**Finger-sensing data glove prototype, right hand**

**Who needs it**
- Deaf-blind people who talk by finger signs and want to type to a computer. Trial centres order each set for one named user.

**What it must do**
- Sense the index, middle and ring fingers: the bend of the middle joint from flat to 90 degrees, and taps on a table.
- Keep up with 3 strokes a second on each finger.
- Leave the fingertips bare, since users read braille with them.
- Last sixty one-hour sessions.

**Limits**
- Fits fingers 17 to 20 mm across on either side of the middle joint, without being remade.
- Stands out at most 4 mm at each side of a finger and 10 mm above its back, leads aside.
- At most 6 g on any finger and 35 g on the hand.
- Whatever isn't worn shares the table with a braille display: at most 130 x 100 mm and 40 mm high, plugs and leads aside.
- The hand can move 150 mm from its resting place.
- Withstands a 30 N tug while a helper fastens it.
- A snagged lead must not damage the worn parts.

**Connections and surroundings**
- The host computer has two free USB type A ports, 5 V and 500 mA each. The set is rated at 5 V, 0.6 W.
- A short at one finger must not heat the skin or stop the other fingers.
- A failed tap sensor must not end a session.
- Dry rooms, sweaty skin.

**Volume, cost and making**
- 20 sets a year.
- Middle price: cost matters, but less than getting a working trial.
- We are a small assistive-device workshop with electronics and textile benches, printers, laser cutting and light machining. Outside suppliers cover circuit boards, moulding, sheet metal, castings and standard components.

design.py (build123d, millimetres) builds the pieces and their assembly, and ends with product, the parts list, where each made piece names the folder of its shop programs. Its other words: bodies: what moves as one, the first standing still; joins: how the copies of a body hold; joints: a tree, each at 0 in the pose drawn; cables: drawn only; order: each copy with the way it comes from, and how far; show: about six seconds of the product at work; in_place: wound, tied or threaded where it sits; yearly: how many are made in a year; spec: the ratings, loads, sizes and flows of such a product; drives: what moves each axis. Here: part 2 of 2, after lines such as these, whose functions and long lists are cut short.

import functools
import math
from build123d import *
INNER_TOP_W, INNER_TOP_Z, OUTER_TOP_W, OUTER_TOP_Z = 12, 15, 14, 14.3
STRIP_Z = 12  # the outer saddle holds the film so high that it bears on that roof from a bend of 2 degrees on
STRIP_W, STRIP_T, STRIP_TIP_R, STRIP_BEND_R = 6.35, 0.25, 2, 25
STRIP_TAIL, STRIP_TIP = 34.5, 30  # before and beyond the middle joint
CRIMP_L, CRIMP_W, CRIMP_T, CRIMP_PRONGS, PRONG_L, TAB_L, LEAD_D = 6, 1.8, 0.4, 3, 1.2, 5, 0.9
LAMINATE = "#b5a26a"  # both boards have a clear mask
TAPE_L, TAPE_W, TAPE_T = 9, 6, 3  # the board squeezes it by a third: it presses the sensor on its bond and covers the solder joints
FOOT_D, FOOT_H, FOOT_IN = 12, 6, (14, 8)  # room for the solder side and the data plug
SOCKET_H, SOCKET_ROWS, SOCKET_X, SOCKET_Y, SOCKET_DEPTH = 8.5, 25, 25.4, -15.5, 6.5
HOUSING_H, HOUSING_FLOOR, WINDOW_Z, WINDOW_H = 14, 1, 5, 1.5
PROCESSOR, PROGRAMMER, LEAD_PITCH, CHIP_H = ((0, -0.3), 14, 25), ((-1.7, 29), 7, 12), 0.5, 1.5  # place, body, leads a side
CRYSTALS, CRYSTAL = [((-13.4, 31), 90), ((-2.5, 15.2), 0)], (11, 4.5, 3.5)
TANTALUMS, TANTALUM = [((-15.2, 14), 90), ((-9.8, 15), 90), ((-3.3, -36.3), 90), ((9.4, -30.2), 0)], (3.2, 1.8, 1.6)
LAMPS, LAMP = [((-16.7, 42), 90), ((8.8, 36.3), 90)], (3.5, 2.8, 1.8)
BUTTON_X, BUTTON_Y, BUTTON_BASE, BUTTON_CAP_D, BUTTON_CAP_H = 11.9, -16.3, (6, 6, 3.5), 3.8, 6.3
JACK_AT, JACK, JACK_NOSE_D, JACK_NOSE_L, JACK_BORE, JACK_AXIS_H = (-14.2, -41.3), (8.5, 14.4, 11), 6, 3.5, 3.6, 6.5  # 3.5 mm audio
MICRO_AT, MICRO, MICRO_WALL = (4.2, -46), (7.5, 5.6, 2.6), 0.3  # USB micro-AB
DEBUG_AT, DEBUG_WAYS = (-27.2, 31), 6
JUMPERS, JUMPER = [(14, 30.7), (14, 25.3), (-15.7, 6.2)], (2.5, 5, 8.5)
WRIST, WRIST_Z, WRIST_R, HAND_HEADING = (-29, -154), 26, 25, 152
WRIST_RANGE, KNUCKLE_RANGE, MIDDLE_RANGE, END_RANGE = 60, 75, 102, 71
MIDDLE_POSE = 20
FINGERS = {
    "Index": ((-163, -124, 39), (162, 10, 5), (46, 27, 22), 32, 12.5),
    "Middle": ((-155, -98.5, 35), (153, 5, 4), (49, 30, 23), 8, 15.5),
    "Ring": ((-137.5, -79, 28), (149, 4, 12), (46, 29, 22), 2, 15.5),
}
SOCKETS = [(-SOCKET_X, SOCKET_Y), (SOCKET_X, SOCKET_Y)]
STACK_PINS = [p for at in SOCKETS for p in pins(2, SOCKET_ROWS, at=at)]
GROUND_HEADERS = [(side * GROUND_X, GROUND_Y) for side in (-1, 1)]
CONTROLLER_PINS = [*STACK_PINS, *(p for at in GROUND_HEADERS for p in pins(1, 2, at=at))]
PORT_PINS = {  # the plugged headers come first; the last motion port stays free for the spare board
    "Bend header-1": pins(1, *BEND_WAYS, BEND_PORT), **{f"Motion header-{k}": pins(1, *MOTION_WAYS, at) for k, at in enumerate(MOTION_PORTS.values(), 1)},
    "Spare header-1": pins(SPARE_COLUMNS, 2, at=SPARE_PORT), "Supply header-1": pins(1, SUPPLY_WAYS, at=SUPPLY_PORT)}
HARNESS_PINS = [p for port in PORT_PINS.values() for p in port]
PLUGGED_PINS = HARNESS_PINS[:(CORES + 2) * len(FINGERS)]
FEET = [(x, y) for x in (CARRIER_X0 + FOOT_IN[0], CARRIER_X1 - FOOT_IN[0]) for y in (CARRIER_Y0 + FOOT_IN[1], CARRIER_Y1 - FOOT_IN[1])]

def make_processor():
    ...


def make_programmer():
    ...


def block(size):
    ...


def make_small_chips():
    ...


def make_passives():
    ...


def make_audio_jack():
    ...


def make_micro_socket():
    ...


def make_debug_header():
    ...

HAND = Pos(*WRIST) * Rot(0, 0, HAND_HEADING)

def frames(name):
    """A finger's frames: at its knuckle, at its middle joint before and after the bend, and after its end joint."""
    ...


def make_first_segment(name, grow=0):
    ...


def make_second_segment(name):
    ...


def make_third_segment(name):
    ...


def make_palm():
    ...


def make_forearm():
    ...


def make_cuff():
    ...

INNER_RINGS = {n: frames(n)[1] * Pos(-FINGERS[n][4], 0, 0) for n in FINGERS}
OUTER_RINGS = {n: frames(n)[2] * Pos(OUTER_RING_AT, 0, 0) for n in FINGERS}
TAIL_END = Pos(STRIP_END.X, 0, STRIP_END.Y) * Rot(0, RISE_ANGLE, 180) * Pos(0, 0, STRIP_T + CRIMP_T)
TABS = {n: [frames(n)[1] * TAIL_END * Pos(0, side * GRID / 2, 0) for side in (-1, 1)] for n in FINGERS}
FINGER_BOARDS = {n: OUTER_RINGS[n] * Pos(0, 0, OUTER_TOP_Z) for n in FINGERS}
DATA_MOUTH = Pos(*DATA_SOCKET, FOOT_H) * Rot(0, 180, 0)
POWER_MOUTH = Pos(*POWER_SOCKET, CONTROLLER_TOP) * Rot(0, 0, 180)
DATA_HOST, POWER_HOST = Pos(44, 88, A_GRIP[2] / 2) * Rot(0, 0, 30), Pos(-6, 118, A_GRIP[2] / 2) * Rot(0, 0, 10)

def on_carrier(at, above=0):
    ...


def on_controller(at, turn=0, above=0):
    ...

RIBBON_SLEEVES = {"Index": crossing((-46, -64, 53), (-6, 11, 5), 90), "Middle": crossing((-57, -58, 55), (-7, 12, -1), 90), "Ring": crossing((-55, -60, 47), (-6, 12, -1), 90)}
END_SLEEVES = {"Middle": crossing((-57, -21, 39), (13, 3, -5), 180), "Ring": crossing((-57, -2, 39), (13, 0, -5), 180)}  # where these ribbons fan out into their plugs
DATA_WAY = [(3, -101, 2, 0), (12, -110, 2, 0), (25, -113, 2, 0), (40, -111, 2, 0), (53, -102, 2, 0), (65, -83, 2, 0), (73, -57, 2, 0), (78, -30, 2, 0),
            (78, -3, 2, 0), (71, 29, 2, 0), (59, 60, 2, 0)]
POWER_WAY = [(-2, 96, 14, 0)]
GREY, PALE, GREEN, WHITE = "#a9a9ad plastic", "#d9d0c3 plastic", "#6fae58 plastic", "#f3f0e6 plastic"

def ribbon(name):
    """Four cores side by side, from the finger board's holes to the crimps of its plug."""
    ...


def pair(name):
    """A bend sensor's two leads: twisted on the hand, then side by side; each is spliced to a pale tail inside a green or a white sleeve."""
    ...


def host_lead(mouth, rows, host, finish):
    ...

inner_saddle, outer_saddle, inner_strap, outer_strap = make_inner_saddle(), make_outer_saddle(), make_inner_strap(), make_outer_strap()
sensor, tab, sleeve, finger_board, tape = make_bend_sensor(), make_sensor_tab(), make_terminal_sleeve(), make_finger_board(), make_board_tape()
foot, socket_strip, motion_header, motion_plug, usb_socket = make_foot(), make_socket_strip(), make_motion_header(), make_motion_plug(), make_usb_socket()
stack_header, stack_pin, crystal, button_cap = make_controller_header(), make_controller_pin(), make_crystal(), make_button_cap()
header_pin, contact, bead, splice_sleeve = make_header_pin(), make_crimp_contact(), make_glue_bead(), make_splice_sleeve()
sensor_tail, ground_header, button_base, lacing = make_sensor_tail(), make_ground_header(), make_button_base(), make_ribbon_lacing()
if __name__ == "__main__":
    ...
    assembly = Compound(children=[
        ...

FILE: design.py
        *[on_carrier(at, SOCKET_H) * stack_header for at in SOCKETS],  # Controller header
        *[on_carrier(at, SOCKET_H) * ground_header for at in GROUND_HEADERS],  # Ground header
        *[on_controller(at) * stack_pin for at in CONTROLLER_PINS],  # Controller pin
        on_controller(PROCESSOR[0]) * make_processor(),  # Processor-1
        on_controller(PROGRAMMER[0]) * make_programmer(),  # Programmer chip-1
        on_controller((0, 0)) * make_small_chips(),  # Small chips-1
        on_controller((0, 0)) * make_passives(),  # Chip passives-1
        *[on_controller(*at) * crystal for at in CRYSTALS],  # Crystal
        *[on_controller(*at) * block(TANTALUM) for at in TANTALUMS],  # Tantalum capacitor
        *[on_controller(*at) * block(LAMP) for at in LAMPS],  # Status lamp
        *[on_controller((side * BUTTON_X, BUTTON_Y)) * button_base for side in (-1, 1)],  # Button base
        on_controller((-BUTTON_X, BUTTON_Y), above=BUTTON_BASE[2]) * button_cap,  # User button-1
        on_controller((BUTTON_X, BUTTON_Y), above=BUTTON_BASE[2]) * button_cap,  # Reset button-1
        on_controller(JACK_AT) * make_audio_jack(),  # Audio jack-1
        on_controller(MICRO_AT) * make_micro_socket(),  # Micro socket-1
        POWER_MOUTH * usb_socket,  # Power socket-1
        on_controller(DEBUG_AT) * make_debug_header(),  # Debug header-1
        *[on_controller(at) * block(JUMPER) for at in JUMPERS],  # Jumper
        *[at * inner_saddle for at in INNER_RINGS.values()],  # Inner saddle
        *[at * outer_saddle for at in OUTER_RINGS.values()],  # Outer saddle
        *[at * Rot(0, 0, 180) * inner_strap for at in INNER_RINGS.values()],  # Inner strap
        *[at * outer_strap for at in OUTER_RINGS.values()],  # Outer strap
        *[frames(n)[1] * sensor for n in FINGERS],  # Bend sensor
        *[frames(n)[1] * sensor_tail for n in FINGERS],  # Sensor tail
        *[at * tab for n in FINGERS for at in TABS[n]],  # Sensor tab
        *[at * sleeve for n in FINGERS for at in TABS[n]],  # Terminal sleeve
        *[at * Pos(0, 0, (STRIP_Z + STRIP_T + OUTER_TOP_Z - TAPE_T) / 2) * tape for at in OUTER_RINGS.values()],  # Board tape
        *[at * finger_board for at in FINGER_BOARDS.values()],  # Finger board
        *[at * lacing for at in FINGER_BOARDS.values()],  # Ribbon lacing
        *[at * bead for at in FINGER_BOARDS.values()],  # Glue bead
        HAND * make_forearm(),  # Forearm-1
        HAND * make_cuff(),  # Cuff-1
        HAND * make_palm(),  # Palm-1
        frames("Index")[0] * make_first_segment("Index"),  # Index first segment-1
        frames("Index")[2] * make_second_segment("Index"),  # Index second segment-1
        frames("Index")[3] * make_third_segment("Index"),  # Index third segment-1
        frames("Middle")[0] * make_first_segment("Middle"),  # Middle first segment-1
        frames("Middle")[2] * make_second_segment("Middle"),  # Middle second segment-1
        frames("Middle")[3] * make_third_segment("Middle"),  # Middle third segment-1
        frames("Ring")[0] * make_first_segment("Ring"),  # Ring first segment-1
        frames("Ring")[2] * make_second_segment("Ring"),  # Ring second segment-1
        frames("Ring")[3] * make_third_segment("Ring"),  # Ring third segment-1
    ])


def copies(piece, count, first=1):
    return [f"{piece}-{k}" for k in range(first, first + count)]


def hinge(name, on, moves, frame, span, **more):
    return {"name": name, "type": "hinge", "on": on, "moves": moves, "at": list(frame.position), "axis": list(frame.y_axis.direction), "range": span, "holds_by": "hand", **more}


def made_up(shell, metal, owners):
    """A plug gets its contacts aside, and then goes onto the carrier; a header, which is sold with its pins in, does likewise"""
    inside = [f"{metal}-{k}" for k, owner in enumerate(owners, 1) if owner == shell]
    group = shell.lower().replace("-", " ")
    return [{"group": group, "steps": [{"put": [shell]}, {"put": inside, "from": [0, 0, 1], "travel": HOUSING_H}]}, {"put": [f"@{group}"], "from": [0, 0, 1], "travel": 20}]


def wired_board(k):
    """The ribbon is soldered in, tied down and potted; the board is then tested and lacquered."""
    return {"group": f"wired board {k}", "steps": [
        {"put": [f"Finger board-{k}"]}, {"put": [f"Ribbon lacing-{k}"], "in_place": "tied"}, {"put": [f"Glue bead-{k}"], "in_place": "poured"}]}


def curl(name, knuckle=0, middle=0, end=0):
    return {f"{name} knuckle": knuckle, f"{name} middle": middle, f"{name} end": end}


def bought(name, finish, material, **more):
    return {"bought": name, "finish": finish, "material": material, **more}


BLACK, TAN, RED, AMBER = "#1e1e20 plastic", f"{LAMINATE} plastic", "#c8382e plastic", "#c8702a plastic"
CONTROLLER = "STM32F4DISCOVERY controller board 5 V 0.5 W"
CONTROLLER_PARTS = {
    "Controller": (1, "#3f9150 plastic", "FR4"), "Controller header": (2, BLACK, "PBT-GF30"), "Controller pin": (len(CONTROLLER_PINS), "gold", "brass C260"),
    "Processor": (1, "#3a3638 plastic", "bakelite"), "Programmer chip": (1, "#3a3638 plastic", "bakelite"), "Small chips": (1, "#3a3638 plastic", "bakelite"),
    "Chip passives": (1, "#d8d4c4 plastic", "ceramic"), "Crystal": (len(CRYSTALS), "nickel", "steel DC01"), "Tantalum capacitor": (len(TANTALUMS), "#e8a83c plastic", "bakelite"),
    "Status lamp": (len(LAMPS), WHITE, "PC"), "Button base": (2, BLACK, "PA6"), "User button": (1, "#2b86cf plastic", "PA6"), "Reset button": (1, BLACK, "PA6"),
    "Audio jack": (1, BLACK, "PBT-GF30"), "Micro socket": (1, "nickel", "brass C260"), "Power socket": (1, "nickel", "brass C260"),
    "Debug header": (1, BLACK, "PBT-GF30"), "Ground header": (len(GROUND_HEADERS), BLACK, "PBT-GF30"), "Jumper": (len(JUMPERS), BLACK, "PBT-GF30"),
}
UNSOLDERED = ("Controller", "Controller header", "Ground header", "User button", "Reset button")
SENSOR = "resistive bend sensor 2.2 inch, 25 kohm"
HAND_PARTS = ["Forearm", "Palm", *(f"{n} {k} segment" for n in FINGERS for k in ("first", "second", "third"))]
PIN_HEADERS = [name for name, port in PORT_PINS.items() for _ in port]  # the header of each pin
PLUGS = [name.replace("header", "plug") for name in PIN_HEADERS[:len(PLUGGED_PINS)]]  # the plug of each contact
RAISED = {"wrist": 55}  # the hand leaves the bench before its fingers close

bodies = {"bench": ["Carrier-1"], "hand": ["Palm-1"]}
# all joints are the wearer's; the wrist only lifts from the bench, and thumb and little finger, which carry nothing, stay still
joints = [hinge("wrist", "bench", "hand", HAND * Pos(0, 0, WRIST_Z) * Rot(0, 0, 180), [0, WRIST_RANGE])]
joins = [
    *([c, "Carrier-1", "solder"] for c in [*copies("Socket strip", 2), *copies("Header pin", len(HARNESS_PINS)), "Data socket-1"]),
    *([c, "Carrier-1", "glue"] for c in copies("Foot", len(FEET))),  # self-adhesive
    *([f"Header pin-{k}", name, "press"] for k, name in enumerate(PIN_HEADERS, 1)),
    *([f"Crimp contact-{k}", other, "press"] for k, plug in enumerate(PLUGS, 1) for other in (plug, f"Header pin-{k}")),
    *([f"Controller pin-{k + 1}", f"Socket strip-{k // (2 * SOCKET_ROWS) + 1}", "press"] for k in range(len(STACK_PINS))),
    *([f"Controller pin-{len(STACK_PINS) + k + 1}", f"Ground header-{k // 2 + 1}", "press"] for k in range(2 * len(GROUND_HEADERS))),
    ["Data plug-1", "Data socket-1", "press"], ["Power plug-1", "Power socket-1", "press"],
    # the controller comes complete: its jumpers are plugged on soldered pins, and its button caps are captive and move in their switches
    *([c, "Controller-1", "solder"] for name, (count, _, _) in CONTROLLER_PARTS.items() if name not in UNSOLDERED for c in copies(name, count)),
    ["User button-1", "Button base-1", "glue"], ["Reset button-1", "Button base-2", "glue"],
    *([f"{piece}-{k}", f"Finger board-{k}", how] for k in range(1, len(FINGER_BOARDS) + 1) for piece, how in (("Ribbon lacing", "tie"), ("Glue bead", "glue"))),
]
KNUCKLE_AXES = Rot(*frames("Middle")[0].orientation)
fitting = []
for k, n in enumerate(FINGERS, 1):
    f, (knuckle, middle, after, end), pitch, end_pose = n.lower(), frames(n), FINGERS[n][1][1], FINGERS[n][3]
    tabs, sleeves = copies("Sensor tab", 2, 2 * k - 1), copies("Terminal sleeve", 2, 2 * k - 1)
    bodies[f"{f} first"] = [f"{n} first segment-1", f"Inner saddle-{k}", f"Inner strap-{k}", f"Sensor tail-{k}", *tabs, *sleeves]
    bodies[f"{f} second"] = [f"{n} second segment-1", f"Outer saddle-{k}", f"Outer strap-{k}", f"Bend sensor-{k}", f"Board tape-{k}",
                             f"Finger board-{k}", f"Ribbon lacing-{k}", f"Glue bead-{k}"]
    bodies[f"{f} third"] = [f"{n} third segment-1"]
    joints += [hinge(f"{f} knuckle", "hand", f"{f} first", Pos(knuckle.position) * KNUCKLE_AXES, [-pitch, KNUCKLE_RANGE - pitch], after=RAISED),
               hinge(f"{f} middle", f"{f} first", f"{f} second", middle, [-MIDDLE_POSE, MIDDLE_RANGE - MIDDLE_POSE], after=RAISED, flexes=f"Bend sensor-{k}"),
               hinge(f"{f} end", f"{f} second", f"{f} third", end, [-end_pose, END_RANGE - end_pose], after=RAISED)]
    joins += [
        # each strap is sewn to itself round its saddle's bar, and holds the ring on the finger by its grip
        [f"Inner strap-{k}", f"Inner saddle-{k}", "sew"], [f"Outer strap-{k}", f"Outer saddle-{k}", "sew"],
        # epoxy: the film's plain back on the channel's floor, and the board on the two lands
        [f"Bend sensor-{k}", f"Outer saddle-{k}", "glue"], [f"Finger board-{k}", f"Outer saddle-{k}", "glue"],
        [f"Finger board-{k}", f"Board tape-{k}", "glue"],
        *([s, t, "crimp"] for s, t in zip(sleeves, tabs))]  # shrunk on by heat
    fitting += [
        wired_board(k),
        {"group": f"{f} module", "steps": [
            {"put": [f"Bend sensor-{k}", f"Sensor tail-{k}", *tabs]},
            {"put": sleeves, "from": list((middle * TAIL_END).x_axis.direction), "travel": 2 * TAB_L},
            # threaded on dry; the outer ring and the leads then keep it captive
            {"put": [f"Inner saddle-{k}"], "from": list(middle.x_axis.direction), "travel": STRIP_TAIL + STRIP_TIP},
            {"put": [f"Outer saddle-{k}"], "from": list(-after.z_axis.direction), "travel": 10},
            {"put": [f"Board tape-{k}"], "from": list(after.z_axis.direction), "travel": 10},
            # the board is held down until the epoxy has set
            {"put": [f"@wired board {k}"], "from": list(after.z_axis.direction), "travel": 10}]},
        {"put": [f"@{f} module"], "from": list(middle.z_axis.direction), "travel": 40},
        # the straps are sewn to their first bar at the bench, and only led round the second one here
        {"put": [f"Inner strap-{k}", f"Outer strap-{k}"], "in_place": "threaded"}]

product = {
    "name": "Finger-sensing data glove prototype",
    "yearly": 20,
    "pieces": {
        "Inner saddle": {"folder": "inner_saddle", "material": "PETG", "finish": BLACK},
        "Outer saddle": {"folder": "outer_saddle", "material": "PETG", "finish": BLACK},
        # nylon tape that grips itself; its plain back lies on the skin
        "Inner strap": {"folder": "inner_strap", "material": "fabric", "finish": "black"},
        "Outer strap": {"folder": "outer_strap", "material": "fabric", "finish": "black"},
        "Board tape": {"folder": "board_tape", "material": "foam", "finish": "black"},
        "Finger board": {"folder": "finger_board", "material": "FR4", "finish": TAN},
        "Carrier": {"folder": "carrier", "material": "FR4", "finish": TAN},
        "Bend sensor": bought(SENSOR, AMBER, "PET", flexible=True),
        "Sensor tail": bought(SENSOR, AMBER, "PET", flexible=True),
        "Sensor tab": bought(SENSOR, "tin", "phosphor bronze"),
        "Terminal sleeve": bought("heat-shrink sleeve 1.6, polyolefin", WHITE, "TPE"),
        "Bundle sleeve": bought("heat-shrink sleeve 6.4, polyolefin", WHITE, "TPE"),
        "Ribbon sleeve": bought("heat-shrink sleeve 4.8, polyolefin", WHITE, "TPE"),
        "Pair sleeve": bought("heat-shrink sleeve 2.4, polyolefin", WHITE, "TPE"),
        "Green splice sleeve": bought("heat-shrink sleeve 1.6, polyolefin, thin wall, green", GREEN, "TPE"),
        "White splice sleeve": bought("heat-shrink sleeve 1.6, polyolefin, thin wall, white", WHITE, "TPE"),
        "Foot": {"bought": f"FOOT {FOOT_D}x{FOOT_H}"},
        "Socket strip": bought("socket strip 2 x 25, 2.54 mm", BLACK, "PBT-GF30"),
        "Motion header": bought("pin header 1 x 5, 2.54 mm", BLACK, "PBT-GF30"),
        "Bend header": bought("pin header 1 x 7, 2.54 mm", BLACK, "PBT-GF30"),
        "Spare header": bought("pin header 2 x 3, 2.54 mm", BLACK, "PBT-GF30"),
        "Supply header": bought("pin header 1 x 4, 2.54 mm", BLACK, "PBT-GF30"),
        "Motion plug": bought("crimp connector 1 x 5, 2.54 mm, keyed", BLACK, "PA6"),
        "Bend plug": bought("crimp connector 1 x 7, 2.54 mm, keyed", BLACK, "PA6"),
        "Header pin": bought("header pin 0.64 square", "gold", "brass C260"),
        "Crimp contact": bought("crimp terminal for 0.64 pins, 28 AWG", "tin", "phosphor bronze"),
        "Ribbon lacing": bought("braided nylon lacing cord 0.4", GREY, "PA6"),
        "Glue bead": bought("hot-melt glue", "#bdb9b0 plastic", "TPE"),
        "Data socket": bought("USB mini-B socket", "nickel", "brass C260", grams=1),
        "Data plug": bought("USB mini-B plug of the data lead", BLACK, "PVC"),
        "Data host plug": bought("USB A plug of the data lead", BLACK, "PVC"),
        "Power plug": bought("USB mini-B plug of the power lead 5 V", RED, "PVC"),
        "Power host plug": bought("USB A plug of the power lead 5 V", RED, "PVC"),
        **{name: bought(CONTROLLER, finish, material) for name, (_, finish, material) in CONTROLLER_PARTS.items()},
        **{name: bought("jointed soft hand form, for the wearer's right hand", "#e0ac8f plastic", "silicone", prop=True) for name in HAND_PARTS},
        "Cuff": bought("the wearer's shirt cuff", "#55354f paint", "fabric", prop=True, grams=15),
    },
    "bodies": bodies,
    "joints": joints,
    "drives": [],  # the wearer moves every axis
    "spec": {"grams": 110, "volts": 5, "watts": 0.6},  # the mass is an estimate, without the hand
    "joins": joins,
    # 5 V rail: the host's USB port, 500 mA at most, through the red lead to the controller, which takes about 100 mA.
    # 3 V rail: the controller's 5 V pins, a 100 mA resettable fuse and a regulator on the carrier; the sensors take under 5 mA.
    # Bend sensors: a twisted pair each, to the bend plug, a 33 kohm divider and the converter inputs PC2, PA2 and PC4.
    # Finger boards: a four-core ribbon each (SDA, ground, SCL, 3 V), to a motion plug, a two-wire bus and a 100 ohm feed of its own; the four ports are alike, so a swap does no harm.
    # The fourth port is for the spare board, which is kept in the set's box with 400 mm of ribbon.
    # Data: the black lead, to the carrier's serial bridge and USART3. Nothing is driven, so there is no stop button.
    "cables": [*(c for n in FINGER_BOARDS for c in ribbon(n)), *(c for n in FINGERS for c in pair(n)),
               host_lead(DATA_MOUTH, DATA_WAY, DATA_HOST, "black rubber"), host_lead(POWER_MOUTH, POWER_WAY, POWER_HOST, RED)],
    "order": [
        {"put": ["Carrier-1"]},
        {"put": ["Data socket-1"], "from": [0, 0, -1], "travel": 10},
        {"put": copies("Socket strip", 2), "from": [0, 0, 1], "travel": 10},
        *(step for name in PORT_PINS for step in made_up(name, "Header pin", PIN_HEADERS)),
        {"put": copies("Foot", len(FEET)), "from": [0, 0, -1], "travel": 10},
        # the controller is pinched onto the carrier at the sockets, so that neither board bends
        {"put": [c for name, (count, _, _) in CONTROLLER_PARTS.items() for c in copies(name, count)], "from": [0, 0, 1], "travel": 20},
        *(step for name in dict.fromkeys(PLUGS) for step in made_up(name, "Crimp contact", PLUGS)),
        # the sleeves are slipped on their wires before these are spliced and crimped
        {"put": ["Bundle sleeve-1", *copies("Ribbon sleeve", len(RIBBON_SLEEVES) + len(END_SLEEVES)), *copies("Pair sleeve", 3)], "from": [0, 0, 1], "travel": 20},
        {"put": [*copies("Green splice sleeve", 3), *copies("White splice sleeve", 3)], "from": [0, 0, 1], "travel": 20},
        {"put": [f"{name}-1" for name in HAND_PARTS], "from": [0, 0, 1], "travel": 80},
        {"put": ["Cuff-1"], "in_place": "wound"},
        *fitting,
        {"put": ["Data plug-1"], "from": [0, -1, 0], "travel": 10},
        {"put": ["Power plug-1"], "from": [0, 1, 0], "travel": 10},
        {"put": ["Data host plug-1", "Power host plug-1"], "from": [0, 0, 1], "travel": 10},
    ],
    "show": [
        {"move": {"wrist": 40, **curl("index", -5, -10, -20), **curl("middle", 0, -10), **curl("ring", 0, -10)}, "seconds": 1},
        {"move": curl("index", 35, 55, 20), "seconds": 0.7},
        {"move": {**curl("index", -5, -10, -20), **curl("middle", 40, 55, 35)}, "seconds": 0.8},
        {"move": {**curl("middle", 0, -10), **curl("ring", 40, 55, 40)}, "seconds": 0.8},
        {"move": curl("ring", 0, -10), "seconds": 0.6},
        {"move": {**curl("index", 10, 50, 15), **curl("middle", 10, 50, 30), **curl("ring", 15, 50, 30)}, "seconds": 0.8},
        {"move": {"wrist": 20, **curl("index"), **curl("middle"), **curl("ring")}, "seconds": 0.8},
        {"move": {"wrist": 0}, "seconds": 0.5},
    ],
}
